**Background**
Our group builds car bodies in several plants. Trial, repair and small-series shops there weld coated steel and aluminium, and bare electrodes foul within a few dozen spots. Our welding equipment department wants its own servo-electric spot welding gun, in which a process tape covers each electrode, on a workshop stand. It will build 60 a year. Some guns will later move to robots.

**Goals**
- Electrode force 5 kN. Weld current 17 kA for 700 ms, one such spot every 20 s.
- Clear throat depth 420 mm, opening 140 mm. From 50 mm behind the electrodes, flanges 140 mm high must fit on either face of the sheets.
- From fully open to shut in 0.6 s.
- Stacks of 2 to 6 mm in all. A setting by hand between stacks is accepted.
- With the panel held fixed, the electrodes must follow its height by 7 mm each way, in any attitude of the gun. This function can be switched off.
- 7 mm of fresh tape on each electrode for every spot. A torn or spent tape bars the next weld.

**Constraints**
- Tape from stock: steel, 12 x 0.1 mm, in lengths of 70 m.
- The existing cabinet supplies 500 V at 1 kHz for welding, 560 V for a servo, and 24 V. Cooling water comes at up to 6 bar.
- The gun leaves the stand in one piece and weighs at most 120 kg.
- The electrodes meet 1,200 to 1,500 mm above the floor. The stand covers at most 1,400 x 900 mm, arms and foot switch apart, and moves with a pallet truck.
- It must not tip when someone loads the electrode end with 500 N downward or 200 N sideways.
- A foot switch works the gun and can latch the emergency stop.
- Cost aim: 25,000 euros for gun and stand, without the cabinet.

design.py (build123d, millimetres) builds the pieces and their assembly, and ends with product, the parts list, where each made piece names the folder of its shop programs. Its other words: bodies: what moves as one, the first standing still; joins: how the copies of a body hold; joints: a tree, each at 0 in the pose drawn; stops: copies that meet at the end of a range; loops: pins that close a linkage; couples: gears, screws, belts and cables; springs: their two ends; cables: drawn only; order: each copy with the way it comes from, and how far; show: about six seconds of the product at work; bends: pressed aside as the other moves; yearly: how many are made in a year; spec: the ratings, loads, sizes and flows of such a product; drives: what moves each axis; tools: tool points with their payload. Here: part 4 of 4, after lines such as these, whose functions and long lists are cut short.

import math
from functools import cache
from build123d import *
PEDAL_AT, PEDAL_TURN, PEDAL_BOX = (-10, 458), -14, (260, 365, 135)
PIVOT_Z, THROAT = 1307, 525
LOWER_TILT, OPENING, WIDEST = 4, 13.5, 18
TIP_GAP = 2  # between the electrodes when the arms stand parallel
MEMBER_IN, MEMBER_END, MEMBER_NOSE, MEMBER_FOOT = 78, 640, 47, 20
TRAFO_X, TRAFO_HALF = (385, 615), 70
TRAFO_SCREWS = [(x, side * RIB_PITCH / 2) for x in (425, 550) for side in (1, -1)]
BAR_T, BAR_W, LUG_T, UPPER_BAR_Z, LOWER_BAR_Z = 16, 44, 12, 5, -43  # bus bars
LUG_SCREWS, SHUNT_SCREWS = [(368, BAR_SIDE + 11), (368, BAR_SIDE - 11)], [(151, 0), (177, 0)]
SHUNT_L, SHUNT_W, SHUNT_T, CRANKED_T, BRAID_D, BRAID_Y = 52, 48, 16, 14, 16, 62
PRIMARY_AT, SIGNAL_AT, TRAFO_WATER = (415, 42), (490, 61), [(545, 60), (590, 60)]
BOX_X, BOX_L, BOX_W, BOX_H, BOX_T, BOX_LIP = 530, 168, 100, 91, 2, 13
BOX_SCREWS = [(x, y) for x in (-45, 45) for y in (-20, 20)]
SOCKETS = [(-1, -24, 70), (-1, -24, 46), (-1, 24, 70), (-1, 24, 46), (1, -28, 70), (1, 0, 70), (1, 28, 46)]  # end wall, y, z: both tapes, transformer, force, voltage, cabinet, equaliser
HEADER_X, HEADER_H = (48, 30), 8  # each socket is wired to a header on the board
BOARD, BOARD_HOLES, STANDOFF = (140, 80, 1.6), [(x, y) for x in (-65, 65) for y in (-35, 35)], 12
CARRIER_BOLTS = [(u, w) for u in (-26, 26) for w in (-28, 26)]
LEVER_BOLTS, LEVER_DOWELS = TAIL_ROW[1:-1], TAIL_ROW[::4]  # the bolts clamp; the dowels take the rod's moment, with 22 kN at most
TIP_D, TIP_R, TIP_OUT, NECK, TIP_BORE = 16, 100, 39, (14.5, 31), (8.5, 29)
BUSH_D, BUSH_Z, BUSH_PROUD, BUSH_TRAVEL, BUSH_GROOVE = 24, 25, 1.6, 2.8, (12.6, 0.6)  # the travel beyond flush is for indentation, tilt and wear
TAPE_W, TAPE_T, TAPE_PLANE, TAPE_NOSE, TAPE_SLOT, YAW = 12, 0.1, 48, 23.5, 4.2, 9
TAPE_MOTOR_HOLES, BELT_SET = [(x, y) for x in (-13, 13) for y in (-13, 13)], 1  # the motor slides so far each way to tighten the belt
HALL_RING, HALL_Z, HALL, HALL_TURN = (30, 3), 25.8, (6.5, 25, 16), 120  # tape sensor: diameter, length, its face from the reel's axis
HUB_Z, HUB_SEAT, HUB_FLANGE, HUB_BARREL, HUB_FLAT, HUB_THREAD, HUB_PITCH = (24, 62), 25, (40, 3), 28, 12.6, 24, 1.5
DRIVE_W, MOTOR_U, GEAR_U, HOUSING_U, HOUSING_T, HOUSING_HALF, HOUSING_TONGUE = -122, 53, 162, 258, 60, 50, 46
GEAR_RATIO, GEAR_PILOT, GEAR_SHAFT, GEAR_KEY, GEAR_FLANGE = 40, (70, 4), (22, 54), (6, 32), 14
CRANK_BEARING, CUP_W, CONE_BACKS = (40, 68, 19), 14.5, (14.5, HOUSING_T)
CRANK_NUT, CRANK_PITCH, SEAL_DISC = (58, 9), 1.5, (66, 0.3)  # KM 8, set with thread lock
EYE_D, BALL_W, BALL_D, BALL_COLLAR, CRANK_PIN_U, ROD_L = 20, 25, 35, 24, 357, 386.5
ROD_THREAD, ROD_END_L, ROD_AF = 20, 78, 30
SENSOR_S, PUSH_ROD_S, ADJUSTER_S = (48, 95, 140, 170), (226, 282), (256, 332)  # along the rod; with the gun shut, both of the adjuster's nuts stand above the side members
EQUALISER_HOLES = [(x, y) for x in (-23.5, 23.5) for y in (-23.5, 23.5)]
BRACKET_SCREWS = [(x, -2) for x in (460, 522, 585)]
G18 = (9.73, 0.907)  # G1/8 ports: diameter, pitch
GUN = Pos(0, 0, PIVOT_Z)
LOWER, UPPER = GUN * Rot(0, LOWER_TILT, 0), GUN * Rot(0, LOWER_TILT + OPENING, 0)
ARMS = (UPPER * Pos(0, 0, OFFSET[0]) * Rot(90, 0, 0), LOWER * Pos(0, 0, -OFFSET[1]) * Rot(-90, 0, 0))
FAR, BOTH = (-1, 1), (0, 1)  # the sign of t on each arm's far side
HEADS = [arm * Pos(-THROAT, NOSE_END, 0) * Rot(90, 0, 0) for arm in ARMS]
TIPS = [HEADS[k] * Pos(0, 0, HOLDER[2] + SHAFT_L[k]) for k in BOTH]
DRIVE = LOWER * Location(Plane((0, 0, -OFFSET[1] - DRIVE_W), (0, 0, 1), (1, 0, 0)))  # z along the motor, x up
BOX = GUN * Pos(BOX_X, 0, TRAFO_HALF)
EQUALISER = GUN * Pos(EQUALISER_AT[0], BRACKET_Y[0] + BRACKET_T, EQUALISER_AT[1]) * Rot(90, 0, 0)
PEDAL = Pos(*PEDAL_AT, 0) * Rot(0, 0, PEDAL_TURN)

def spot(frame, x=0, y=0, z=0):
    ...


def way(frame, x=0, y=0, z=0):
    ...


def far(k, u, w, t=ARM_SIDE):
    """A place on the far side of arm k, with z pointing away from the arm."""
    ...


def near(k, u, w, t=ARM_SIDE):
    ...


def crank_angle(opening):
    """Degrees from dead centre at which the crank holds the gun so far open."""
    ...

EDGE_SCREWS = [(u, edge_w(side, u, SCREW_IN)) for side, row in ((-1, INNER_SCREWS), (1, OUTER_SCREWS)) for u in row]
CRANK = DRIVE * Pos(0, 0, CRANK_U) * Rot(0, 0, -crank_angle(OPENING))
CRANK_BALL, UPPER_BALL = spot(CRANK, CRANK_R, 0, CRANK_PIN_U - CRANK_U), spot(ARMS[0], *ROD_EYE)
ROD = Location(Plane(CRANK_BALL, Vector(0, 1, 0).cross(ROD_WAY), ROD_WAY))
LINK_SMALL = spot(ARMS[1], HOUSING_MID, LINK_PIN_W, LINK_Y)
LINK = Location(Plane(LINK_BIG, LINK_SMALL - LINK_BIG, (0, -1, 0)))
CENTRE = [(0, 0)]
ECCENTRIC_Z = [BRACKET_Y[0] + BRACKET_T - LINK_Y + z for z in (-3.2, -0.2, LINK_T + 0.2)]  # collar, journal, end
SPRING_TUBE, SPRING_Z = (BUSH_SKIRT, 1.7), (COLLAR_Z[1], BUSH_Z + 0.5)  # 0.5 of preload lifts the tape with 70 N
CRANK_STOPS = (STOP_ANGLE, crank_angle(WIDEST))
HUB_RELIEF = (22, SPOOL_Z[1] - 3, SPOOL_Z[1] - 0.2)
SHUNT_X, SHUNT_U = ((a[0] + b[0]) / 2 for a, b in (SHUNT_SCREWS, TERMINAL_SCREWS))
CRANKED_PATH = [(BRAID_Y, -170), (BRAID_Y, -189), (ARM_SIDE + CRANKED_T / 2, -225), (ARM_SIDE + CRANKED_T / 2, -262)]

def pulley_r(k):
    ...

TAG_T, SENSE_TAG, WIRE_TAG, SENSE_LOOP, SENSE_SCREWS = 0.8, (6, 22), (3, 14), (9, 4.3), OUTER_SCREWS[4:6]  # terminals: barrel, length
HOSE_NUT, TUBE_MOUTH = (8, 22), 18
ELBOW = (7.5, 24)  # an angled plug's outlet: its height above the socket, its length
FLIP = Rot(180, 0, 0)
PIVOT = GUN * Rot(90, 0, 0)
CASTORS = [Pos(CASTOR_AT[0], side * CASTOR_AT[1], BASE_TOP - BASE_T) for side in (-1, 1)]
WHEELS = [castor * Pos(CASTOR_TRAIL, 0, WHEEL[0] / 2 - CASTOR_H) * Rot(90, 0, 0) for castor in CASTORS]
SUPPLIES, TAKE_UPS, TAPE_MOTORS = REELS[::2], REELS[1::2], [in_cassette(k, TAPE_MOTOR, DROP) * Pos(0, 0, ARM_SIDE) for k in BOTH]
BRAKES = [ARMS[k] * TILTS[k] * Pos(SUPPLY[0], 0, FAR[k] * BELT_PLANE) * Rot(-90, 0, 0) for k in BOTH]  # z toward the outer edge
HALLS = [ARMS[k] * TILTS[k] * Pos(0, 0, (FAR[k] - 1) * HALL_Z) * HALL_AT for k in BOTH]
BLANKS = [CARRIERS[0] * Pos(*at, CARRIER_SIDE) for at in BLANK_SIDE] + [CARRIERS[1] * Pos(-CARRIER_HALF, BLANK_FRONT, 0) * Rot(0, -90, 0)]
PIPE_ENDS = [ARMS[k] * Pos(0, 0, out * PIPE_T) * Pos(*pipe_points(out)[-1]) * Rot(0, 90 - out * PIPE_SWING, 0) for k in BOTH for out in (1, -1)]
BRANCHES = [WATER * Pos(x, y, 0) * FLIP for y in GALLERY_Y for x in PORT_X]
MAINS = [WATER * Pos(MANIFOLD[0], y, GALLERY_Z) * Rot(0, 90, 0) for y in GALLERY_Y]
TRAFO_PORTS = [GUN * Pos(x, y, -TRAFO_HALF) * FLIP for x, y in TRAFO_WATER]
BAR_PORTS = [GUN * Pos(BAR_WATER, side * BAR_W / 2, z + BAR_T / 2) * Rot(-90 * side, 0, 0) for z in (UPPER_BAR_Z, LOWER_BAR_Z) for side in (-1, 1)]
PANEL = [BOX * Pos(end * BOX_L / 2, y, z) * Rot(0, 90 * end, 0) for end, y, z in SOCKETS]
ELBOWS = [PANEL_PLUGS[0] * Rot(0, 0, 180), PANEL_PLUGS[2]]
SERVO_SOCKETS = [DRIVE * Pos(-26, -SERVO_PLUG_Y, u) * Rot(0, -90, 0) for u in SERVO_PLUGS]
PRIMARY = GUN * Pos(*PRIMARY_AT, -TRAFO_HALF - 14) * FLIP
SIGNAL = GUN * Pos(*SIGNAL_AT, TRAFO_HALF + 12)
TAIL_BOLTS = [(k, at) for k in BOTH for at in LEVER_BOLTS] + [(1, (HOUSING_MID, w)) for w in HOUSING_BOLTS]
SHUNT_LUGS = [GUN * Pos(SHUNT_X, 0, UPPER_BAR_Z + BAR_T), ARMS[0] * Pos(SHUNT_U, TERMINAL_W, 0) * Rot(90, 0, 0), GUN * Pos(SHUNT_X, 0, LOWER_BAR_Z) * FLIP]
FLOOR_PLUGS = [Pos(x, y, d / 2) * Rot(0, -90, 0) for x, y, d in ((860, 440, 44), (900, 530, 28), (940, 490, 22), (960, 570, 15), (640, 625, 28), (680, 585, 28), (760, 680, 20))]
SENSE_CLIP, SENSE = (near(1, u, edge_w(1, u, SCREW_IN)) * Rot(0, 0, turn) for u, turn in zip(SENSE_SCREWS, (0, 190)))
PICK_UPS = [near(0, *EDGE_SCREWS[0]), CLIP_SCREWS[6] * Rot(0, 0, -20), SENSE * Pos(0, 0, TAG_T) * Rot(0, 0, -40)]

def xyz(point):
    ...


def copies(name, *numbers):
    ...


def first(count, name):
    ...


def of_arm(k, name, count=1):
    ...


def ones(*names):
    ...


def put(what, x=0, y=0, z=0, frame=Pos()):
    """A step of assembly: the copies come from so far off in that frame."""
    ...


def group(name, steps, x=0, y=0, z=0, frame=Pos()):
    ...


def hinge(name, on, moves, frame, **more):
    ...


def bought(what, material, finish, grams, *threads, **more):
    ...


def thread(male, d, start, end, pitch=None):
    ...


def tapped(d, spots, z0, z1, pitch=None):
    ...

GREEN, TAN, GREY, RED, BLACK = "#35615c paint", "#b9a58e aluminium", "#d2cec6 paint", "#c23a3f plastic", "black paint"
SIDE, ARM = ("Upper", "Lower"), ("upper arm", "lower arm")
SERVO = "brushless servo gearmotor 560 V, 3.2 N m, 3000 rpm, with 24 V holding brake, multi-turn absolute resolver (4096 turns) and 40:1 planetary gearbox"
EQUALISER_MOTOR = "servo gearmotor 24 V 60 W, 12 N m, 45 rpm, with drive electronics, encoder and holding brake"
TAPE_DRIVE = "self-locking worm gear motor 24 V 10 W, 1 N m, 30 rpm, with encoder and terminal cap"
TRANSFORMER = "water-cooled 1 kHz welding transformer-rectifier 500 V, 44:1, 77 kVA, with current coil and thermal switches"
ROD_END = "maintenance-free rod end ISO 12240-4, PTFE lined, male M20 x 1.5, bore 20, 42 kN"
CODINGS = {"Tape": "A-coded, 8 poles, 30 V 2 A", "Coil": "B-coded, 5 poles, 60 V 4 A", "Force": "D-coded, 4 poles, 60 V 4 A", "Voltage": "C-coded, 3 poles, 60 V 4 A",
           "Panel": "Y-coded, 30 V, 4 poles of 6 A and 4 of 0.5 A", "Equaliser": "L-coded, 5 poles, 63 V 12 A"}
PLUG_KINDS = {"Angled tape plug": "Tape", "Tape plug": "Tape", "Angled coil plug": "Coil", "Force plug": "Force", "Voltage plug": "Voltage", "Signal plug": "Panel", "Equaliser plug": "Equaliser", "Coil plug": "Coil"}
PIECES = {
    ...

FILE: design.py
    "Seal disc": bought("steel sealing disc for a taper roller bearing 32008", "steel", "zinc steel", 7),
    "Crank shim": bought("hardened shim ring DIN 988 45 x 55 x 2", "steel", "steel", 12.3),
    "Cup ring": bought("bore circlip DIN 472 68 x 2.5, groove 71 x 2.65", "spring steel", "blackened steel", 19, flexible=True),
    "Crank nut": bought("slotted bearing nut KM 8, DIN 981, M40 x 1.5, 58 x 9", "steel", "blackened steel", 85, *tapped(CRANK_BEARING[0], CENTRE, 0, CRANK_NUT[1], CRANK_PITCH)),
    "Transformer": bought(TRANSFORMER, "copper, iron and resin", "#3c3c3e paint", 16200,
                          *[thread(False, 8, (x, end * MEMBER_IN, z), (x, end * (MEMBER_IN - 20), z)) for end in (-1, 1) for x, z in TRAFO_SCREWS],
                          *tapped(5, [(BOX_X + x, y) for x, y in BOX_SCREWS], TRAFO_HALF, TRAFO_HALF - 12), *tapped(6, BRACKET_SCREWS, -TRAFO_HALF, 16 - TRAFO_HALF),
                          *tapped(G18[0], TRAFO_WATER, -TRAFO_HALF, 12 - TRAFO_HALF, G18[1])),
    "Transformer lug": bought(TRANSFORMER, "copper", "copper", 150, *tapped(8, LUG_SCREWS, 0, LUG_T)),
    "Shunt lug": bought("pressure-welded end of a laminated copper shunt of 720 mm2, 52 x 48 x 16", "copper", "copper", 335),
    "Cranked lug": bought("cranked pressure-welded end of a laminated copper shunt of 720 mm2, 52 x 14", "copper", "copper", 670),
    **{f"{kind} socket": bought(f"sealed M12 panel socket, {coding}, thread M16 x 1.5", "brass", "nickel", 18, thread(True, 16, (0, 0, 0), (0, 0, -10), 1.5)) for kind, coding in CODINGS.items()},
    "Socket nut": bought("panel nut M16 x 1.5", "brass", "nickel", 3, *tapped(16, CENTRE, 0, 2.8, 1.5)),
    **{name: bought(f"M12 {'angled' if 'Angled' in name else 'straight'} cable plug with cord grip, {CODINGS[kind]}", "PA6", "black plastic", 14) for name, kind in PLUG_KINDS.items()},
    "Servo plug": bought("M23 power plug with socket contacts, 8 poles, 630 V 20 A", "zinc", "nickel", 110),
    "Resolver plug": bought("M17 signal plug, 17 poles, 60 V 3 A", "zinc", "nickel", 55),
    "Pedal plug": bought("M16 cable plug, 19 poles, 60 V 1 A", "zinc", "nickel", 40),
    "Primary plug": bought("keyed primary plug, 3 poles, 600 V 135 A", "PA6", "black plastic", 260),
    "Cabinet plug": bought("M23 power plug with pin contacts, 8 poles, 630 V 20 A", "zinc", "nickel", 120),
    "Water coupling": bought("water quick coupling, DN 8", "brass", "brass", 140),
    "Sense terminal": bought("insulated ring terminal, crimp, for M3", "tinned copper", "tin", 1.5),
    "Pick-up terminal": bought("ring terminal lug, crimp, 0.75 mm2, for M3", "tinned copper", "tin", 0.5),
    "Sense clip": bought("P-clip for a 7 mm cable, M3", "PA6", "black plastic", 0.4),
    "Tape motor washer": bought("large washer ISO 7093, 3.2 x 9 x 0.8", "steel", "zinc steel", 0.35),
    "Guide pin": bought("headed pin ISO 2341 A, 4 x 24", "stainless steel", "stainless steel", 2.6),
    "Hose tail": bought("hose fitting G1/8 with sealing ring and union nut, for hose of 8 mm bore", "brass", "brass", 30, thread(True, G18[0], (0, 0, 0), (0, 0, -7), G18[1])),
    "Tube fitting": bought("push-in fitting G1/8 with sealing ring, for 8 mm tube, water at 10 bar", "brass", "nickel", 13, thread(True, G18[0], (0, 0, 0), (0, 0, -6), G18[1])),
    "Hose coupling": bought("solder-on hose fitting with union nut, 8 mm pipe to hose of 8 mm bore", "brass", "brass", 30),
    "Pipe cartridge": bought("press-in cartridge with collet and O-ring for 8 mm pipe", "brass", "brass", 5),
    "Equaliser motor": bought(EQUALISER_MOTOR, "steel", BLACK, 1900, *tapped(5, EQUALISER_HOLES, 0, -12)),
    "Equaliser shaft": bought(EQUALISER_MOTOR, "steel", "steel", 100, *tapped(5, CENTRE, ECCENTRIC_Z[2], ECCENTRIC_Z[2] - 14)),
    "Eccentric washer": bought("shaft end washer 5.5 x 28 x 2", "steel", "zinc steel", 9),
    "Eccentric bush": bought("wrapped composite bush 30 x 34 x 12", "steel, bronze and PTFE", "steel", 18),
    "Link bush": bought("wrapped composite bush 10 x 12 x 12", "steel, bronze and PTFE", "steel", 3),
    "Link screw": bought("shoulder screw 10 x 25, M8, ISO 7379, 12.9", "steel", "blackened steel", 30, thread(True, 8, (0, 0, 0), (0, 0, -13))),
    "Circlip": bought("shaft circlip DIN 471 20 x 1.2, groove 19 x 1.3", "spring steel", "blackened steel", 1.3, flexible=True),
    "Servo housing": bought(SERVO, "aluminium", BLACK, 1100),
    "Servo stator": bought(SERVO, "electrical steel and copper", "copper", 1800),
    "Servo rotor": bought(SERVO, "steel and NdFeB", "steel", 1000),
    "Servo brake": bought(SERVO, "steel", "blackened steel", 340),
    "Servo resolver": bought(SERVO, "steel and copper", "steel", 90),
    "Gear housing": bought(SERVO, "steel", "#9a9c9c paint", 2500),
    "Gear sun": bought(SERVO, "hardened steel", "steel", 130),
    "Gear carrier": bought(SERVO, "hardened steel", "steel", 1200),
    "Rod end": bought(ROD_END, "steel", "zinc steel", 290, thread(True, ROD_THREAD, (0, 0, -31), (0, 0, -ROD_END_L), 1.5)),
    "Rod end ball": bought(ROD_END, "bearing steel 100Cr6", "chrome", 95),
    "Force sensor": bought("in-line strain gauge force sensor 20 kN, 2 mV/V, M20 x 1.5 socket and M20 stud", "stainless steel", "stainless steel", 800,
                           *tapped(ROD_THREAD, CENTRE, SENSOR_S[0], SENSOR_S[0] + 36, 1.5), thread(True, ROD_THREAD, (0, 0, SENSOR_S[2]), (0, 0, SENSOR_S[3]))),
    "Tape gearbox": bought(TAPE_DRIVE, "aluminium", "aluminium", 170, *tapped(3, TAPE_MOTOR_HOLES, 0, -8)),
    "Tape motor": bought(TAPE_DRIVE, "steel", BLACK, 420),
    "Tape motor shaft": bought(TAPE_DRIVE, "steel", "steel", 12),
    "Pole ring": bought("magnet ring with 64 poles, 25 x 30 x 3", "bonded ferrite", "black plastic", 2.3),
    "Tape sensor": bought("Hall sensor in a plain barrel 6.5 x 25, 5 V, with lead", "stainless steel", "stainless steel", 4),
    "Motor pulley": bought("hubless timing pulley HTD 3M, 16 teeth, for a 9 mm belt, bore 6", "aluminium", "aluminium", 6, thread(False, 3, (pulley_r(0), 0, 0), (3, 0, 0))),
    "Hub pulley": bought("hubless timing pulley HTD 3M, 40 teeth, for a 9 mm belt, bore 25", "aluminium", "aluminium", 22, thread(False, 3, (pulley_r(1), 0, 0), (HUB_SEAT / 2, 0, 0))),
    "Tape belt": bought("timing belt round-tooth 3 mm, 9 wide, endless, 300 long, 100 teeth", "rubber", "black rubber", 7, flexible=True),
    "Fresh coil": bought("process tape, steel 12 x 0.1, 70 m: the fresh turns", "steel", "steel", 540),
    "Used coil": bought("process tape, steel 12 x 0.1, 70 m: the used turns", "steel", "steel", 120),
    **{f"{side} tape": bought("process tape, steel 12 x 0.1, 70 m: the run between the reels", "steel", "#8a6a50 steel", 12, flexible=True) for side in SIDE},
}
PIECES["Reel hub"]["threads"] = [thread(True, HUB_THREAD, (0, 0, HUB_RELIEF[2]), (0, 0, HUB_Z[1]), HUB_PITCH)]

ARM_COUNTS = {
    "Arm core": 1, "Inner cover strip": 1, "Outer cover strip": 1, "Edge screw": len(EDGE_SCREWS), "Arm dowel": 2, "Roller pin": 2, "Guide roller": 2, "Left water pipe": 1, "Right water pipe": 1, "Hose coupling": 2,
    "Pipe clip": 3, "Clip screw": 6, "Electrode holder": 1, "Holder screw": 4, "Pipe cartridge": 2, "Water plug": 2, "Shaft seal": 1, "Clamp plate": 1, "Clamp screw": 4, "Electrode": 1, "Tape collar": 1,
    "Elastomer spring": 1, "Pivot bearing": 2, "Carrier screw": 4, "Carrier insulator": 2, "Tail insulator": 2, "Insulating sleeve": len(CARRIER_BOLTS + LEVER_BOLTS), "Terminal screw": 2, "Lever pin": 1, "Circlip": 1, "Hood screw": 3, "Hood insert": 3, "Tape motor washer": 4,
    "Tape gearbox": 1, "Tape motor": 1, "Tape motor screw": 4, "Tape belt": 1, "Reel axle": 2, "Axle washer": 2, "Supply axle screw": 1, "Take-up axle screw": 1, "Guide pin": 2, "Hub bearing inner": 4, "Brake insert": 1, "Brake pad": 1, "Brake spring": 1, "Brake screw": 1,
    "Thrust washer": 2, "Dowel bush": 2, "Tail dowel": 2, "Collar screw": 1, "Tape sensor": 1, "Pole ring": 1,
    "Guide bush": 1, "Tape motor shaft": 1, "Motor pulley": 1, "Hub pulley": 1, "Pulley screw": 2, "Reel hub": 2, "Hub bearing outer": 4, "Tape spool": 2, "Reel lock": 2, "Fresh coil": 1, "Used coil": 1,
}
TURNING = ("Guide bush", "Pole ring", "Tape motor shaft", "Motor pulley", "Hub pulley", "Pulley screw", "Reel hub", "Hub bearing outer", "Tape spool", "Reel lock", "Fresh coil", "Used coil")
SERVO_CASE = ones("Servo housing", "Servo stator", "Servo brake", "Servo resolver", "Gear housing")
SERVO_INSIDE = ones("Servo rotor", "Gear sun")
BODIES, JOINS, JOINTS, STOPS, COUPLES, SPRINGS, DRIVES, ARM_STEPS = {"frame": ["Base plate-1"]}, [], [], [], [], [], [], []

for k in BOTH:
    side, arm, out, reel_out = SIDE[k], ARM[k], far(k, 0, 0), SUPPLIES[k]
    part = {name: of_arm(k, name, count) for name, count in ARM_COUNTS.items()}
    part |= {name: [f"{side} {name}-1"] for name in ("carrier", "near plate", "far plate", "inner tube", "shaft", "cassette", "hood", "tape")}
    part |= {"cassette roller": of_arm(k + 2, "Guide roller", 2), "retainer": ones("Tape retainer" if k else "Mirrored retainer"), "terminal washer": of_arm(k + 5, "Cone washer", 2)}
    one = {name: names[0] for name, names in part.items()}
    supply, take_up, motor, bush = (f"{side.lower()} {name}" for name in ("supply reel", "tape", "tape motor", "guide bush"))
    reels = [[part["Reel hub"][n], *part["Hub bearing outer"][2 * n:2 * n + 2], part["Tape spool"][n], part["Reel lock"][n], one[coil]] for n, coil in enumerate(("Fresh coil", "Used coil"))]
    BODIES |= {arm: [copy for name, names in part.items() if name not in TURNING for copy in names],
               supply: reels[0] + part["Pole ring"], take_up: reels[1] + part["Hub pulley"] + part["Pulley screw"][1:], motor: part["Tape motor shaft"] + part["Motor pulley"] + part["Pulley screw"][:1], bush: part["Guide bush"]}
    JOINS += [[pin, one["far plate"], "press"] for pin in part["Arm dowel"] + part["Roller pin"]]
    JOINS += [[bearing, one["carrier"], "press"] for bearing in part["Pivot bearing"]]
    JOINS += [[cartridge, one["Electrode holder"], "press"] for cartridge in part["Pipe cartridge"]]
    JOINS += [[coupling, one[pipe], "solder"] for coupling, pipe in zip(part["Hose coupling"], ("Left water pipe", "Right water pipe"))]
    JOINS += [[part["Hub bearing outer"][n], part["Reel hub"][n // 2], "press"] for n in range(4)]
    JOINS += [[one["inner tube"], one["Electrode holder"], "solder"], [one["Electrode"], one["shaft"], "press"],
              *[[glued, one["cassette"], "glue"] for glued in part["retainer"] + part["Guide pin"] + part["Tape sensor"]], [one["Pole ring"], one["Reel hub"], "glue"],
              *[[washer, one["carrier"], "glue"] for washer in part["Thrust washer"]], *[[held, one["Arm core"], "glue"] for held in part["Dowel bush"]],
              *[[*pair, "press"] for pair in zip(part["Tail dowel"], part["Dowel bush"])],
              *[[insert, one["cassette"], "press"] for insert in part["Brake insert"] + part["Hood insert"]],  # set with heat
              [one["Fresh coil"], part["Tape spool"][0], "linked"], [one["Used coil"], part["Tape spool"][1], "linked"]]
    JOINTS += [hinge(take_up, arm, take_up, TAKE_UPS[k] * Pos(0, 0, TAPE_PLANE)), hinge(motor, arm, motor, TAPE_MOTORS[k]),
               hinge(supply, arm, supply, SUPPLIES[k] * Pos(0, 0, TAPE_PLANE), holds_by=[one["Brake pad"], one["Reel hub"]]),
               {**hinge(bush, arm, bush, TIPS[k] * Pos(0, 0, BUSH_Z) * FLIP, range=[0, BUSH_TRAVEL]), "type": "slide"}]
    STOPS += [{"joint": bush, "at": 0, "between": [one["Guide bush"], one["Electrode"]]}, {"joint": bush, "at": BUSH_TRAVEL, "between": [one["Guide bush"], one["Tape collar"]]}]
    COUPLES += [{"follows": motor, "drive": take_up, "between": [one["Motor pulley"], one["Hub pulley"]], "belt": one["Tape belt"]}]
    SPRINGS += [{"copy": one["Elastomer spring"], "from": [arm, xyz(spot(TIPS[k], z=SPRING_Z[0]))], "to": [bush, xyz(spot(TIPS[k], z=BUSH_Z))]}]
    # Brake, rollers and the bush's two edges ask 34 N of the tape: 1.7 N m on a full reel
    DRIVES += [{"joint": take_up, "by": [one["Tape gearbox"], one["Tape motor shaft"]], "rated": 2.3, "peak": 3, "speed": 72, "brake": True}]  # the worm holds it

    head, hubs = HEADS[k], []
    for n, reel in enumerate(("supply", "take-up")):
        low, high = ([part[f"Hub bearing {race}"][2 * n + m] for race in ("inner", "outer")] for m in (0, 1))
        hubs += group(f"{arm} {reel} hub", [put([part["Reel hub"][n]]), put(low, z=-20, frame=reel_out), put(high, z=20, frame=reel_out),
                                              *[put(part["Hub pulley"], z=-25, frame=reel_out), put(part["Pulley screw"][1:], x=20, frame=reel_out)] * n,
                                              *[put(part["Pole ring"], z=-10, frame=reel_out)] * (1 - n)], z=60, frame=reel_out)
    ARM_STEPS.append([
        put(part["far plate"]), put(part["Arm dowel"], z=-45, frame=out),
        put(part["Arm core"], z=-45, frame=out), put(part["Inner cover strip"] + part["Outer cover strip"], z=-45, frame=out),
        put(part["near plate"], z=-45, frame=out), *[put(ones("Sense terminal", "Sense clip"), y=-10)] * k, put(copies("Pick-up terminal", 2 * k + 1), y=-10), put(part["Edge screw"], z=-45, frame=out),
        put(part["Guide roller"][:1], y=40, frame=ARMS[k]), put(part["Guide roller"][1:], y=-40, frame=ARMS[k]), put(part["Roller pin"], z=-45, frame=reel_out),
        *[step for n, pipe in enumerate(("Left water pipe", "Right water pipe"))
          for step in group(f"{arm} pipe {n + 1}", [put(part[pipe]), put([part["Hose coupling"][n]], z=20, frame=PIPE_ENDS[2 * k + n])], z=30 - 60 * n, frame=ARMS[k])],
        put(part["Pipe clip"][:2], z=-15, frame=out), *[put(["Pick-up terminal-2"], y=-10)] * k, put(part["Clip screw"][:4], z=-15, frame=out), put(part["Pipe clip"][2:], z=15, frame=out), put(part["Clip screw"][4:], z=15, frame=out),
        *group(f"{arm} holder", [put(part["Electrode holder"]), put(part["inner tube"], z=30, frame=head), put(part["Pipe cartridge"], z=-60, frame=head),
                                 put(part["Water plug"][:1], y=12, frame=head), put(part["Water plug"][1:], y=-12, frame=head)], z=60, frame=head),
        put(part["Holder screw"], z=40, frame=out),
        *group(f"{arm} shaft", [put(part["shaft"]), put(part["Shaft seal"], z=-15, frame=head)], z=200, frame=head),
        put(part["Clamp plate"], z=200, frame=head), put(part["Clamp screw"], z=30, frame=head),
        *group(f"{arm} electrode", [put(part["Electrode"]), *[put(part[name], z=-55, frame=head) for name in ("Guide bush", "Elastomer spring", "Tape collar")], put(part["Collar screw"], y=15, frame=head)], z=40, frame=head),
        put(part["Insulating sleeve"], z=-50, frame=out),
        *[step for n in BOTH for step in group(f"{arm} dowel {n + 1}", [put([part["Dowel bush"][n]]), put([part["Tail dowel"][n]], z=-65, frame=out)], z=-65, frame=out)],
        put(part["Carrier insulator"][:1] + part["Tail insulator"][:1], z=-20, frame=out), put(part["Carrier insulator"][1:] + part["Tail insulator"][1:], z=20, frame=out),
        *group(f"{arm} carrier", [put(part["carrier"]), put(part["Pivot bearing"][:1], y=-60), put(part["Pivot bearing"][1:], y=60),
                                  put(part["Thrust washer"][:1], y=-10), put(part["Thrust washer"][1:], y=10)], y=-140, frame=ARMS[k]),
        put(part["Carrier screw"], z=-90, frame=out),
        *group(f"{arm} cassette", [put(part["cassette"]), put(part["Brake insert"], z=30, frame=BRAKES[k]), put(part["Hood insert"], z=15, frame=reel_out),
                                   put(part["Tape gearbox"] + part["Tape motor"] + part["Tape motor shaft"], z=-70, frame=reel_out), put(part["Tape motor washer"], z=40, frame=reel_out), put(part["Tape motor screw"], z=40, frame=reel_out),
                                   *group(f"{arm} pulley", [put(part["Motor pulley"]), put(part["Pulley screw"][:1], x=15, frame=reel_out)], z=30, frame=reel_out),
                                   put(part["cassette roller"], z=30, frame=reel_out), put(part["Guide pin"], z=35, frame=reel_out), put(part["retainer"], z=30, frame=reel_out), put(part["Tape sensor"], z=60, frame=HALLS[k])], z=60, frame=out),
        put(part["Reel axle"], z=60, frame=reel_out), *hubs, put(part["Axle washer"], z=20, frame=reel_out), put(part["Supply axle screw"] + part["Take-up axle screw"], z=75, frame=reel_out),
        {"put": part["Tape belt"], "in_place": "wound"}, *[put(part[name], z=60, frame=BRAKES[k]) for name in ("Brake pad", "Brake spring", "Brake screw")],
        put(part["Tape spool"], z=40, frame=reel_out), put(part["Reel lock"], z=20, frame=reel_out),
        {"put": part["Fresh coil"] + part["Used coil"], "in_place": "wound"}, {"put": part["tape"], "in_place": "threaded"},
        put(part["hood"], z=40, frame=reel_out), put(part["Hood screw"], z=20, frame=reel_out),
    ])

TAIL_SETS = [range(1, 4), range(4, 7), range(7, 9)]  # levers, cheeks, housing
BOLTS, NUTS, HEAD_WASHERS = ([copies(name, *numbers) for numbers in TAIL_SETS] for name in ("Tail bolt", "Tail nut", "Tail washer"))
NUT_WASHERS = [copies("Tail washer", *(n + len(TAIL_BOLTS) for n in numbers)) for numbers in TAIL_SETS]
TAIL_STEPS = [[put(HEAD_WASHERS[n], y=-10), put(BOLTS[n], y=-90), put(NUT_WASHERS[n], y=20), put(NUTS[n], y=25)] for n in range(3)]
TAIL_PARTS = [[copy for step in steps for copy in step["put"]] for steps in TAIL_STEPS]
CUPS, CONE_COPIES = first(2, "Crank bearing"), first(2, "Crank bearing cone")
BODIES[ARM[0]] += [*first(2, "Drive lever"), *TAIL_PARTS[0], *first(2, "Ball spacer"), "Rod end ball-2", "Shunt terminal-1", "Shunt lug-2", *copies("Shunt screw", 3, 4), *copies("Cone washer", 7, 8), *first(2, "Blanking screw"), "Pick-up terminal-1"]
BODIES[ARM[1]] += [*first(2, "Drive cheek"), *TAIL_PARTS[1], *TAIL_PARTS[2], *ones("Crank housing", "Crank guard", "Link screw", "Sense terminal", "Sense clip", "Cranked lug", "Servo plug", "Resolver plug"),
                   *first(3, "Guard screw"), *CUPS, *first(2, "Cup ring"), *SERVO_CASE, *first(4, "Gear screw"), "Blanking screw-3", *copies("Pick-up terminal", 2, 3)]
BODIES |= {
    "crank": [*ones("Crank", "Gear carrier", "Crank nut", "Crank shim", "Seal disc", "Rod end ball"), *CONE_COPIES, "Circlip-3"], "servo rotor": SERVO_INSIDE,
    "rod": [*ones("Thickness adjuster", "Push rod", "Force sensor", "Adjuster nut"), *first(2, "Rod end"), *first(2, "Rod end nut")],
    "eccentric": ones("Eccentric", "Equaliser shaft", "Eccentric washer", "Eccentric screw"), "link": ones("Equaliser link", "Eccentric bush", "Link bush"),
}
BOX_SOCKETS, BOX_PLUGS = first(2, "Tape socket") + ones(*(f"{kind} socket" for kind in list(CODINGS)[1:])), ones(*PLUG_KINDS)[:-1]
WALLS = ones("Column front", "Column back")
JOINS += [[plate, other, "weld"] for plate in first(2, "Column side") + WALLS for other in ones("Base plate", "Column flange")] + [[plate, wall, "weld"] for plate in first(2, "Column side") for wall in WALLS]
JOINS += [[side, "Control box-1", "weld"] for side in first(2, "Box side")] + [["Box rim-1", wall, "weld"] for wall in ["Control box-1", *first(2, "Box side")]]
JOINS += [[standoff, "Control box-1", "press"] for standoff in first(4, "Standoff")] + [[nut, "Box rim-1", "press"] for nut in first(8, "Cover nut")] + [["Box gasket-1", "Box rim-1", "glue"]]
JOINS += [[cup, "Crank housing-1", "press"] for cup in CUPS] + [[cone, "Crank-1", "press"] for cone in CONE_COPIES] + [[clip, "Crank housing-1", "snap"] for clip in first(2, "Cup ring")]
JOINS += [[dowel, "Bar block-1", "press"] for dowel in first(2, "Block dowel")] + [[*pair, "press"] for pair in zip(first(2, "Pivot cap"), first(2, "Side member"))]
# The plugs are pushed on and locked by their own ring nuts
JOINS += [[plug, socket, "press"] for plug, socket in zip(BOX_PLUGS + ["Coil plug-1"], BOX_SOCKETS + ["Transformer-1"])] + [[plug, "Servo housing-1", "press"] for plug in ones("Servo plug", "Resolver plug")]
JOINS += [[*ones(a, b), "press"] for a, b in (("Flange dowel", "Rear plate"), ("Primary plug", "Transformer"), ("Eccentric bush", "Equaliser link"), ("Link bush", "Equaliser link"))]
JOINS += [["Lever pin-2", "Crank housing-1", "press"]] + [[clip, pin, "snap"] for clip, pin in zip(first(3, "Circlip"), first(2, "Lever pin") + ["Crank-1"])]


def crank_at(gap):
    return round(crank_angle(math.degrees((gap - TIP_GAP) / THROAT)) - crank_angle(OPENING), 2)


SHUT, WIDE = (round(angle - crank_angle(OPENING), 2) for angle in CRANK_STOPS)
ECCENTRIC_TURN = 42
STOPS += [{"joint": "crank", "at": at, "between": ones("Crank", "Crank housing")} for at in (SHUT, WIDE)]
JOINTS = [
    hinge("equalise", "frame", ARM[1], PIVOT * FLIP), hinge("close", ARM[1], ARM[0], PIVOT * FLIP),
    hinge("crank", ARM[1], "crank", CRANK * FLIP, range=[SHUT, WIDE]), hinge("servo rotor", ARM[1], "servo rotor", DRIVE * Pos(0, 0, GEAR_U) * FLIP),
    {**hinge("rod", ARM[0], "rod", ROD * Pos(0, 0, ROD_L)), "type": "ball"},
    hinge("eccentric", "frame", "eccentric", EQUALISER, range=[-ECCENTRIC_TURN, ECCENTRIC_TURN]), hinge("link", "eccentric", "link", LINK),
] + JOINTS
for n, side in enumerate(("near", "far")):
    fork, wheel = f"{side} castor", f"{side} wheel"
    BODIES |= {fork: copies("Castor fork", n + 1), wheel: copies("Castor wheel", n + 1)}
    JOINTS += [hinge(fork, "frame", fork, CASTORS[n]), hinge(wheel, fork, wheel, WHEELS[n])]
COUPLES += [{"follows": "servo rotor", "drive": "crank", "ratio": GEAR_RATIO, "between": ones("Gear sun", "Gear carrier"), "unit": True}]
DRIVES = [{"joint": "crank", "by": ones("Servo stator", "Servo rotor"), "rated": 120, "peak": 176, "speed": 450, "brake": True},
          {"joint": "eccentric", "by": ones("Equaliser motor", "Equaliser shaft"), "rated": 12, "peak": 18, "speed": 270, "brake": True}] + DRIVES

ROD_ENDS = [[f"Rod end-{n}", f"Rod end ball-{n}"] for n in (1, 2)]
UPPER_STEPS = ARM_STEPS[0] + [
    put(first(2, "Blanking screw"), y=-12), put(["Drive lever-1"], y=-20), put(["Drive lever-2"], y=20), *TAIL_STEPS[0],
    put(ones("Shunt terminal"), y=60), put(copies("Cone washer", 11, 12), y=10), put(first(2, "Terminal screw"), y=40),
    *[put(what, z=40, frame=SHUNT_LUGS[1]) for what in (["Shunt lug-2"], copies("Cone washer", 7, 8), copies("Shunt screw", 3, 4))],
]
LOWER_STEPS = ARM_STEPS[1] + [
    put(["Blanking screw-3"], z=12, frame=BLANKS[2]), put(["Drive cheek-1"], y=-20), put(["Drive cheek-2"], y=20), *TAIL_STEPS[1],
    *group("gun drive", [put(ones("Crank housing")), put(["Cup ring-1"], z=-45, frame=DRIVE), put(["Cup ring-2"], z=45, frame=DRIVE), put(CUPS[:1], z=-45, frame=DRIVE), put(CUPS[1:], z=45, frame=DRIVE),
                         *group("crank", [put(ones("Crank")), put(ones("Crank shim"), z=-65, frame=DRIVE), put(ones("Seal disc"), z=-65, frame=DRIVE), put(CONE_COPIES[1:], z=-65, frame=DRIVE)], z=75, frame=DRIVE),
                         put(CONE_COPIES[:1], z=-40, frame=DRIVE), put(ones("Crank nut"), z=-25, frame=DRIVE),
                         put(SERVO_CASE + SERVO_INSIDE + ones("Gear carrier"), z=-70, frame=DRIVE), put(first(4, "Gear screw"), z=-40, frame=DRIVE)], z=320, frame=DRIVE),
    put(["Lever pin-2"], y=-85), put(["Circlip-2"], y=12), *TAIL_STEPS[2],
    put(ones("Cranked lug"), y=60), put(copies("Cone washer", 13, 14), y=10), put(copies("Terminal screw", 3, 4), y=40),
]
SCISSOR_STEPS = [
    *group("lower arm", LOWER_STEPS), *group("upper arm", UPPER_STEPS, z=130, frame=UPPER), put(ones("Pivot pin"), y=-200), put(["Pivot spacer-1"], y=-60), put(["Pivot spacer-2"], y=60),
    *group("rod", [put(ones("Force sensor")), put(ones("Push rod"), z=40, frame=ROD), put(ones("Adjuster nut"), z=45, frame=ROD), put(ones("Thickness adjuster"), z=35, frame=ROD),
                   *group("lower rod end", [put(ROD_ENDS[0]), put(["Rod end nut-1"], z=50, frame=ROD)], z=-40, frame=ROD),
                   *group("upper rod end", [put(ROD_ENDS[1]), put(["Rod end nut-2"], z=-50, frame=ROD)], z=40, frame=ROD)], z=120, frame=DRIVE),
    put(["Circlip-3"], z=12, frame=DRIVE), put(first(2, "Ball spacer"), z=70, frame=UPPER), put(["Lever pin-1"], y=-85), put(["Circlip-1"], y=12),
    put(ones("Crank guard"), x=-280, frame=DRIVE), put(["Guard screw-1"], y=-20), put(copies("Guard screw", 2, 3), y=20),
]
BAR_STEPS = [put(ones("Bar block")), put(["Block dowel-1"], y=-20), put(["Block dowel-2"], y=20)]
for n, (up, lug) in enumerate(((1, 1), (-1, 3))):
    BAR_STEPS += [*group(f"bar {n + 1}", [put([f"Bus bar-{n + 1}"]), *[put(copies("Tube fitting", 2 * n + m), y=y) for m, y in ((1, -15), (2, 15))], put([f"Shunt lug-{lug}"], z=20 * up),
                                         put(of_arm(lug + 1, "Cone washer", 2), z=10 * up), put(of_arm(lug - 1, "Shunt screw", 2), z=40 * up)], z=30 * up),
                  put([f"Bar cap-{n + 1}"], z=20 * up), put(of_arm(n, "Block washer", 2), z=10 * up)]
BAR_STEPS += [put(first(2, "Block bolt"), z=110), put(first(2, "Block nut"), z=-20)]
GUN_STEPS = [  # the gun is built and tried on a bench, and goes on the stand as a whole
    put(ones("Rear plate")), put(ones("Flange dowel"), x=20),
    put(["Side member-2"], x=-20), put(copies("Member screw", *range(7, 13)), x=-40),
    *group("scissor", SCISSOR_STEPS, y=-250), put(["Pivot screw-2"], y=45),
    put(["Transformer-1", *first(2, "Transformer lug")], y=-200), put(copies("Transformer screw", 5, 6, 7, 8), y=65),
    *group("bus bars", BAR_STEPS, y=-200), *[put(of_arm(n, name, 2), z=40 - 80 * n) for n in BOTH for name in ("Cone washer", "Lug screw")],
    put(["Side member-1"], y=-40), put(first(6, "Member screw"), x=-40), put(["Pivot screw-1", *first(4, "Transformer screw")], y=-65), put(["Pivot cap-1"], y=-12), put(["Pivot cap-2"], y=12),
    put(ones("Equaliser bracket"), z=-30), put(first(3, "Bracket screw"), z=-160), put(["Hose tail-8", "Tube fitting-5"], z=-160),
    *group("manifold", [put(ones("Water manifold")), put([*first(5, "Hose tail"), "Tube fitting-6"], z=-15), put(copies("Hose tail", 6, 7), x=15)], z=-60), put(first(2, "Manifold screw"), y=-25),
    put(ones("Equaliser motor", "Equaliser shaft"), y=40), put(first(4, "Equaliser screw"), y=-25), put(ones("Eccentric"), y=-25),
    *group("link", [put(ones("Equaliser link")), put(ones("Eccentric bush", "Link bush"), y=-20)], y=-25), put(ones("Eccentric washer", "Link screw"), y=-45), put(ones("Eccentric screw"), y=-20),
    *group("control box", [put(ones("Control box")), put(first(4, "Standoff"), z=-20), put(["Box side-1"], y=-15), put(["Box side-2"], y=15),
                           *group("box rim", [put(ones("Box rim")), put(first(8, "Cover nut"), z=-10)], z=15), put(ones("Box gasket"), z=15),
                           put(BOX_SOCKETS[:4], x=-15), put(BOX_SOCKETS[4:], x=15), put(first(4, "Socket nut"), x=15), put(copies("Socket nut", 5, 6, 7), x=-15)], z=30),
    put(first(4, "Box screw"), z=20), put(ones("Gun board"), z=110), put(first(4, "Board screw"), z=15), put(ones("Box cover"), z=20), put(first(8, "Cover screw"), z=15),
    put(BOX_PLUGS[:4], x=-12), put(BOX_PLUGS[4:], x=12), put(["Coil plug-1"], z=15), put(ones("Servo plug", "Resolver plug"), z=15, frame=SERVO_SOCKETS[0]), put(ones("Primary plug"), z=-200),
]
ORDER = [
    put(ones("Base plate")), put(["Column side-2"], z=30), put(WALLS, y=-150), put(["Column side-1"], y=-30), put(ones("Column flange"), x=-30),
    *[step for n, foot in enumerate(first(2, "Front foot") + first(2, "Rear foot"), 1) for step in group(f"foot {n}", [put([foot]), put([f"Foot nut-{n}"], z=180)], z=-170)],
    *[put([f"Castor {name}-{n}" for name in ("plate", "fork", "wheel")], z=-20) for n in (1, 2)], put(first(8, "Castor screw"), z=35), put(first(8, "Castor nut"), z=-12),
    *group("gun", GUN_STEPS, x=-60), put(first(6, "Flange washer"), x=15), put(first(6, "Flange screw"), x=50),
    put(ones("Foot switch hood", "Foot switch pedals"), z=50), put(["Primary plug-2", "Resolver plug-2", "Signal plug-2", *ones("Cabinet plug", "Pedal plug"), *first(2, "Water coupling")], z=50),
]


def cable(d, finish, start, *legs, end):
    """start and end: (body, outlet, length), each outlet's z pointing into the cable; legs: (body, points measured from the pivot)."""
    stations = [(start[0], spot(start[1], z=start[2])), *[(body, spot(GUN, *point)) for body, points in legs for point in points], (end[0], spot(end[1], z=end[2]))]
    steps = [(b[1] - a[1]).normalized() for a, b in zip(stations, stations[1:])]
    headings = [way(start[1], z=1), *[(a + b).normalized() for a, b in zip(steps, steps[1:])], way(end[1], z=-1)]
    return {"d": d, "finish": finish, "through": [[body, xyz(point), xyz(heading)] for (body, point), heading in zip(stations, headings)]}


def over(k, *points):
    """A leg along arm k; each point is u, w and how far it lies toward the near side."""
    return ARM[k], [xyz(spot(GUN.inverse() * near(k, u, w, t))) for u, w, t in points]


def crimped(body, terminal, tag):
    return body, terminal * Pos(0, 0, tag[0] / 2 + 0.1) * ALONG_X, tag[1]


UP, LOW, ALONG_X = ARM[0], ARM[1], Rot(0, 90, 0)
HOSE, LEAD_BLACK, LEAD_GREY, WIRE = "#4a4744 rubber", "black rubber", "#77787a rubber", "#5b4a3a plastic"
PLUGS, TAILS = [("frame", socket, 44) for socket in PANEL], [("frame", port, HOSE_NUT[1]) for port in BRANCHES]
PLUGS[0], PLUGS[2] = (("frame", elbow * Pos(0, 0, ELBOW[0]) * Rot(-90, 0, 0), ELBOW[1]) for elbow in ELBOWS)
TAPE_LEADS = [(ARM[k], TAPE_MOTORS[k] * Pos(0, 0, -20) * ALONG_X, 120) for k in BOTH]
TUBES = [("frame", port, TUBE_MOUTH) for port in BAR_PORTS + [TRAFO_PORTS[0], BRANCHES[5]]]
HALL_RUNS = [[(-261, 91, -35), (-228, 76, -58), (-160, 76, -56), (-125, 86, -26)], [(-258, 97, -35), (-190, 104, -32), (-125, 104, -16)]]
HEADERS = [(end * HEADER_X[z > 60], y) for end, y, z in SOCKETS]

# Supply rails, all from the cabinet, which is left out with its operator panel:
#   weld, 500 V 1 kHz 86 A: thick black cable to the transformer's primary plug; 11 V, 3.8 kA steady and up to 26 kA, by bus bars and shunts to the arms
#   servo, 560 V 6 A peak, and 24 V 0.5 A for its brake: orange cable from the servo amplifier; the resolver returns by the green cable
#   drives, 24 V 7 A peak, and logic, 24 V 0.3 A, with the RS-485 bus: grey control cable to the gun board, which makes 5 V
# On the gun board: a DRV8871 bridge (3.6 A) and two encoder inputs for each tape motor (0.9 A peak); an input for each tape sensor, whose lead joins the motor's in
#   its terminal cap; fused drive rail and bus for the equaliser, whose own electronics work its motor (5 A peak), encoder and brake; a bridge amplifier for the
#   force sensor; an integrator for the transformer's current coil, and an input for its thermal switches; a difference amplifier between both arms' pick-up
#   wires, of which the upper comes by its tape motor's lead.
# A feed that brings no pulse from the supply reel means a torn or spent tape, and bars the next weld. The ratio of both reels' turns gives the coils' sizes, and so the step.
# Mains fuses and the residual current device are in the cabinet. The weld and servo cables each carry an earth core to their unit's case; the transformer's
#   case earths console and stand through bare screwed faces, and its secondary through a choke of its own.
# The foot switch has its own cable to the cabinet's safety relay, which checks both channels of each pedal for shorts and agreement, and enables the servo only
#   while the closing pedal is held. The stop button on the operator panel, or a pedal trodden right down, cuts weld, servo and drive rails; both brakes then close.
CABLES = [
    *[cable(BRAID_D, "black fabric", ("frame", SHUNT_LUGS[0] * Pos(0, y, SHUNT_T / 2) * Rot(0, -90, 0), SHUNT_L / 2), ("frame", [(96, y, 68)]), (UP, [(140, y, 110)]),
            end=(UP, SHUNT_LUGS[1] * Pos(0, -y, SHUNT_T / 2) * Rot(0, -90, 0), SHUNT_L / 2)) for y in (-BRAID_D, 0, BRAID_D)],
    *[cable(BRAID_D, "black fabric", ("frame", SHUNT_LUGS[2] * Pos(x, 0, SHUNT_T / 2) * Rot(90, 0, 0), SHUNT_W / 2), ("frame", [(SHUNT_X + x, BRAID_Y - 2, -88)]),
            end=(LOW, GUN * Pos(SHUNT_X + x, *CRANKED_PATH[0]), 0)) for x in (-BRAID_D, 0, BRAID_D)],
    cable(24, LEAD_BLACK, ("frame", PRIMARY, 70), ("frame", [(400, 87, -450), (371, 124, -636), (436, 227, -868), (530, 340, -1095), (650, 420, -1255)]), end=("frame", FLOOR_PLUGS[0], 70)),
    cable(15, "#e2634a rubber", (LOW, SERVO_SOCKETS[1], 50), ("frame", [(170, 95, -450), (230, 160, -625), (315, 250, -855), (435, 350, -1030), (610, 470, -1200)]), end=("frame", FLOOR_PLUGS[1], 60)),
    cable(9, "#5f6b4e rubber", (LOW, SERVO_SOCKETS[0], 50), (LOW, [(100, 105, -340)]), ("frame", [(215, 135, -480), (275, 190, -640), (380, 285, -870), (500, 385, -1030), (690, 450, -1190)]), end=("frame", FLOOR_PLUGS[2], 50)),
    cable(9, LEAD_GREY, PLUGS[5], ("frame", [(725, 20, 125), (760, 90, 40), (745, 105, -130), (700, 105, -305), (670, 130, -465), (645, 190, -670), (665, 280, -875), (690, 400, -1075), (790, 530, -1240)]), end=("frame", FLOOR_PLUGS[3], 30)),
    cable(9, LEAD_BLACK, ("frame", PEDAL * Pos(0, PEDAL_BOX[1] / 2, 30) * ALONG_X, PEDAL_BOX[0] + 20), ("frame", [(380, 570, -1295), (450, 650, -1302), (580, 685, -1302)]), end=("frame", FLOOR_PLUGS[6], 50)),
    cable(8, LEAD_BLACK, PLUGS[6], ("frame", [(699, 60, 107), (700, 135, 30), (650, 165, -100), (550, 180, -145)]), end=("frame", EQUALISER * FLIP, 160)),
    cable(7, "#3d3f40 rubber", PLUGS[4], ("frame", [(710, -60, 120), (730, -82, 30), (777, -80, -47), (845, -80, -140), (813, -80, -266), (666, -80, -554), (504, -80, -854), (324, -80, -966), (113, -80, -958), (-86, -80, -863), (-225, -70, -685), (-305, -45, -500)]),
          (LOW, [(-349, -28, -390), (-349, -24, -317), *[xyz(spot(GUN.inverse() * SENSE_CLIP, x, -SENSE_LOOP[0], SENSE_LOOP[1])) for x in (-20, -5, 10)]]), end=crimped(LOW, SENSE, SENSE_TAG)),
    cable(6, LEAD_BLACK, ("frame", SIGNAL, 30), ("frame", [(480, 69, 136), (447, 74, 141)]), end=PLUGS[2]),
    cable(5, LEAD_GREY, ("rod", ROD * Pos(0, 0, sum(SENSOR_S[1:3]) / 2) * Rot(0, -90, 0), 32), ("rod", [(278, 50, -58)]), ("frame", [(266, 60, 50), (350, 58, 100), (378, 34, 114)]), end=PLUGS[3]),
    cable(6, LEAD_BLACK, TAPE_LEADS[0], (UP, [(222, 45, 290), (300, 0, 330), (390, -55, 330)]), ("frame", [(445, -90, 240), (435, -90, 165)]), end=PLUGS[0]),
    cable(6, LEAD_BLACK, TAPE_LEADS[1], (LOW, [(95, 42, -380), (145, -5, -402), (195, -65, -385), (218, -86, -320)]), ("frame", [(220, -88, -220), (230, -68, -110), (232, -64, 20), (280, -62, 85), (350, -48, 110)]), end=PLUGS[1]),
    *[cable(4, LEAD_GREY, ("frame", socket * FLIP, 10), end=("frame", BOX * Pos(*header, STANDOFF + BOARD[2]), HEADER_H)) for socket, header in zip(PANEL, HEADERS)],
    *[cable(3, WIRE, (ARM[k], HALLS[k], HALL[2] + HALL[1]), (ARM[k], [xyz(spot(GUN.inverse() * HALLS[k], z=z)) for z in (58, 72)]), over(k, *HALL_RUNS[k]), end=(ARM[k], TAPE_MOTORS[k] * Pos(0, 0, -20) * Rot(0, -90, 0), 20)) for k in BOTH],
    # Pick-up wires bring the electrode voltage from both noses
    cable(2, WIRE, crimped(UP, PICK_UPS[0], WIRE_TAG),
          over(0, (-440, -46, 21), (-424, -38, 21), (-435, -25, 21), (-457, -25, 21), (-464, -13, 22), (-450, -6, 23), (-425, -6, 21), (-395, -6, 21), (-165, -6, 21), (-135, -7, 21), (-113, -18, 21), (-103, -40, 21),
               (-75, -62, 20), (-45, -64, 6), (0, -64, 0), (48, -64, -4), (64, -52, -30), (68, -10, -42), (68, 45, -42)), end=(UP, TAPE_MOTORS[0] * Pos(109, 0, -20) * Rot(-90, 0, 0), 14)),
    cable(2, WIRE, crimped(LOW, PICK_UPS[1], WIRE_TAG), over(1, (-397, 31, 21), (-335, 51, 23), (-292, 51, 23), (-245, 45, 23)), end=crimped(LOW, PICK_UPS[2], WIRE_TAG)),
    # Water: mains to the manifold, whose first gallery (TAILS 0 to 2) feeds both inner tubes and the transformer. The arms' pipes are bedded in heat paste.
    cable(13, LEAD_BLACK, ("frame", MAINS[0], HOSE_NUT[1]), ("frame", [(672, -29, -215), (635, -20, -320), (570, 10, -440), (510, 60, -565), (455, 130, -670), (395, 260, -810), (370, 420, -985), (400, 560, -1190), (480, 615, -1280)]), end=("frame", FLOOR_PLUGS[4], 50)),
    cable(13, LEAD_BLACK, ("frame", MAINS[1], HOSE_NUT[1]), ("frame", [(674, -3, -215), (645, 5, -325), (585, 35, -445), (528, 85, -570), (478, 160, -680), (420, 285, -820), (400, 430, -990), (440, 540, -1190), (520, 578, -1280)]), end=("frame", FLOOR_PLUGS[5], 50)),
    cable(11, HOSE, (UP, PIPE_ENDS[0], HOSE_NUT[1]), (UP, [(290, -76, 168), (400, -80, 200), (455, -55, 265), (395, -5, 332), (285, 45, 330), (205, 70, 255)]),
          ("frame", [(222, 68, 110), (230, 68, -60), (228, 72, -215), (290, 90, -315), (400, 20, -335), (490, -20, -305)]), end=TAILS[0]),
    cable(11, HOSE, (UP, PIPE_ENDS[1], HOSE_NUT[1]), (UP, [(290, 80, 172), (385, 85, 204), (424, 88, 262), (370, 90, 315), (285, 88, 305), (228, 90, 240)]),
          ("frame", [(240, 68, 115), (245, 68, -60), (245, 72, -205), (300, 98, -290), (400, 45, -315), (490, 8, -290)]), end=TAILS[3]),
    cable(11, HOSE, (LOW, PIPE_ENDS[2], HOSE_NUT[1]), (LOW, [(200, 70, -305), (295, 58, -385)]), ("frame", [(400, -10, -410), (520, -38, -345)]), end=TAILS[1]),
    cable(11, HOSE, (LOW, PIPE_ENDS[3], HOSE_NUT[1]), (LOW, [(205, -68, -295), (300, -66, -355)]), ("frame", [(400, -45, -372), (520, -8, -340)]), end=TAILS[4]),
    cable(11, HOSE, ("frame", TRAFO_PORTS[1], HOSE_NUT[1]), ("frame", [(598, 78, -229), (593, 13, -273)]), end=TAILS[2]),
    # The transformer's water returns through both bus bars, and so cools the shunts' fixed ends. A long loop of tube parts the two poles.
    cable(8, HOSE, TUBES[4], ("frame", [(534, 74, -116), (490, 115, -109), (400, 112, -107), (270, 102, -106), (167, 85, -117), (134, 74, -95), (124, 65, -48)]), end=TUBES[3]),
    cable(8, HOSE, TUBES[2], ("frame", [(109, -68, -39), (56, -67, -39), (39, -63, -9), (58, -68, 19), (109, -68, 18)]), end=TUBES[0]),
    cable(8, HOSE, TUBES[1], ("frame", [(117, 66, 0), (98, 69, -52), (110, 83, -108), (170, 107, -118), (270, 112, -120), (400, 112, -135), (510, 95, -235), (565, 35, -268)]), end=TUBES[5]),
]

product = {
    "name": "Servo scissor spot welding gun with process tape, on its stand",
    "yearly": 60,
    "pieces": PIECES,
    "bodies": BODIES,
    "joins": JOINS,
    "joints": JOINTS,
    "stops": STOPS,
    "loops": [{"type": "ball", "between": ["rod", "crank"], "at": xyz(CRANK_BALL), "axis": xyz(way(DRIVE, z=1))}, {"between": ["link", ARM[1]], "at": xyz(LINK_SMALL), "axis": [0, 1, 0]}],
    "couples": COUPLES,
    "springs": SPRINGS,
    "bends": [[f"{SIDE[k]} tape-1", other] for k in BOTH for other in (f"Electrode-{2 - k}", f"Guide bush-{2 - k}", f"{SIDE[1 - k]} tape-1")],  # closing presses each tape down on its electrode
    "drives": DRIVES,
    "tools": [{"on": f"Electrode-{k + 1}", "at": xyz(spot(TIPS[k], z=TIP_OUT)), "payload_kg": 0} for k in BOTH],  # the gun carries nothing
    "cables": CABLES,
    "order": ORDER,
    "show": [
        {"move": {"eccentric": -ECCENTRIC_TURN / 2}, "seconds": 0.6},
        {"move": {"crank": crank_at(2 * BUSH_PROUD + 0.2), "eccentric": ECCENTRIC_TURN / 2}, "seconds": 1.2},
        {"move": {"crank": crank_at(2 * TAPE_T), "upper guide bush": BUSH_PROUD, "lower guide bush": BUSH_PROUD}, "seconds": 0.6},
        {"move": {"crank": crank_at(2 * BUSH_PROUD + 0.2), "upper guide bush": 0, "lower guide bush": 0}, "seconds": 0.4},
        {"move": {"crank": WIDE, "eccentric": 0}, "seconds": 1.2},
        {"move": {"upper tape": -70, "lower tape": 70, "upper supply reel": 40, "lower supply reel": -40}, "seconds": 1},
        {"move": {"crank": 0}, "seconds": 0.8},
    ],
    "spec": {
        "grams": 250000,  # an estimate: a gun of about 100 kg, and the stand as drawn
        "loads": [{"joint": "close", "newton_metres": 5 * THROAT}],  # 5 kN between the electrodes
        "flows": [{"of": "water", "bar": 6, "in": xyz(spot(PIPE_ENDS[2 * k], z=18)), "out": xyz(spot(PIPE_ENDS[2 * k + 1], z=18)), "bore": 1} for k in BOTH],  # narrowest: the ring gap round the inner tube, 1.25 wide and 28 mm2
    },
}
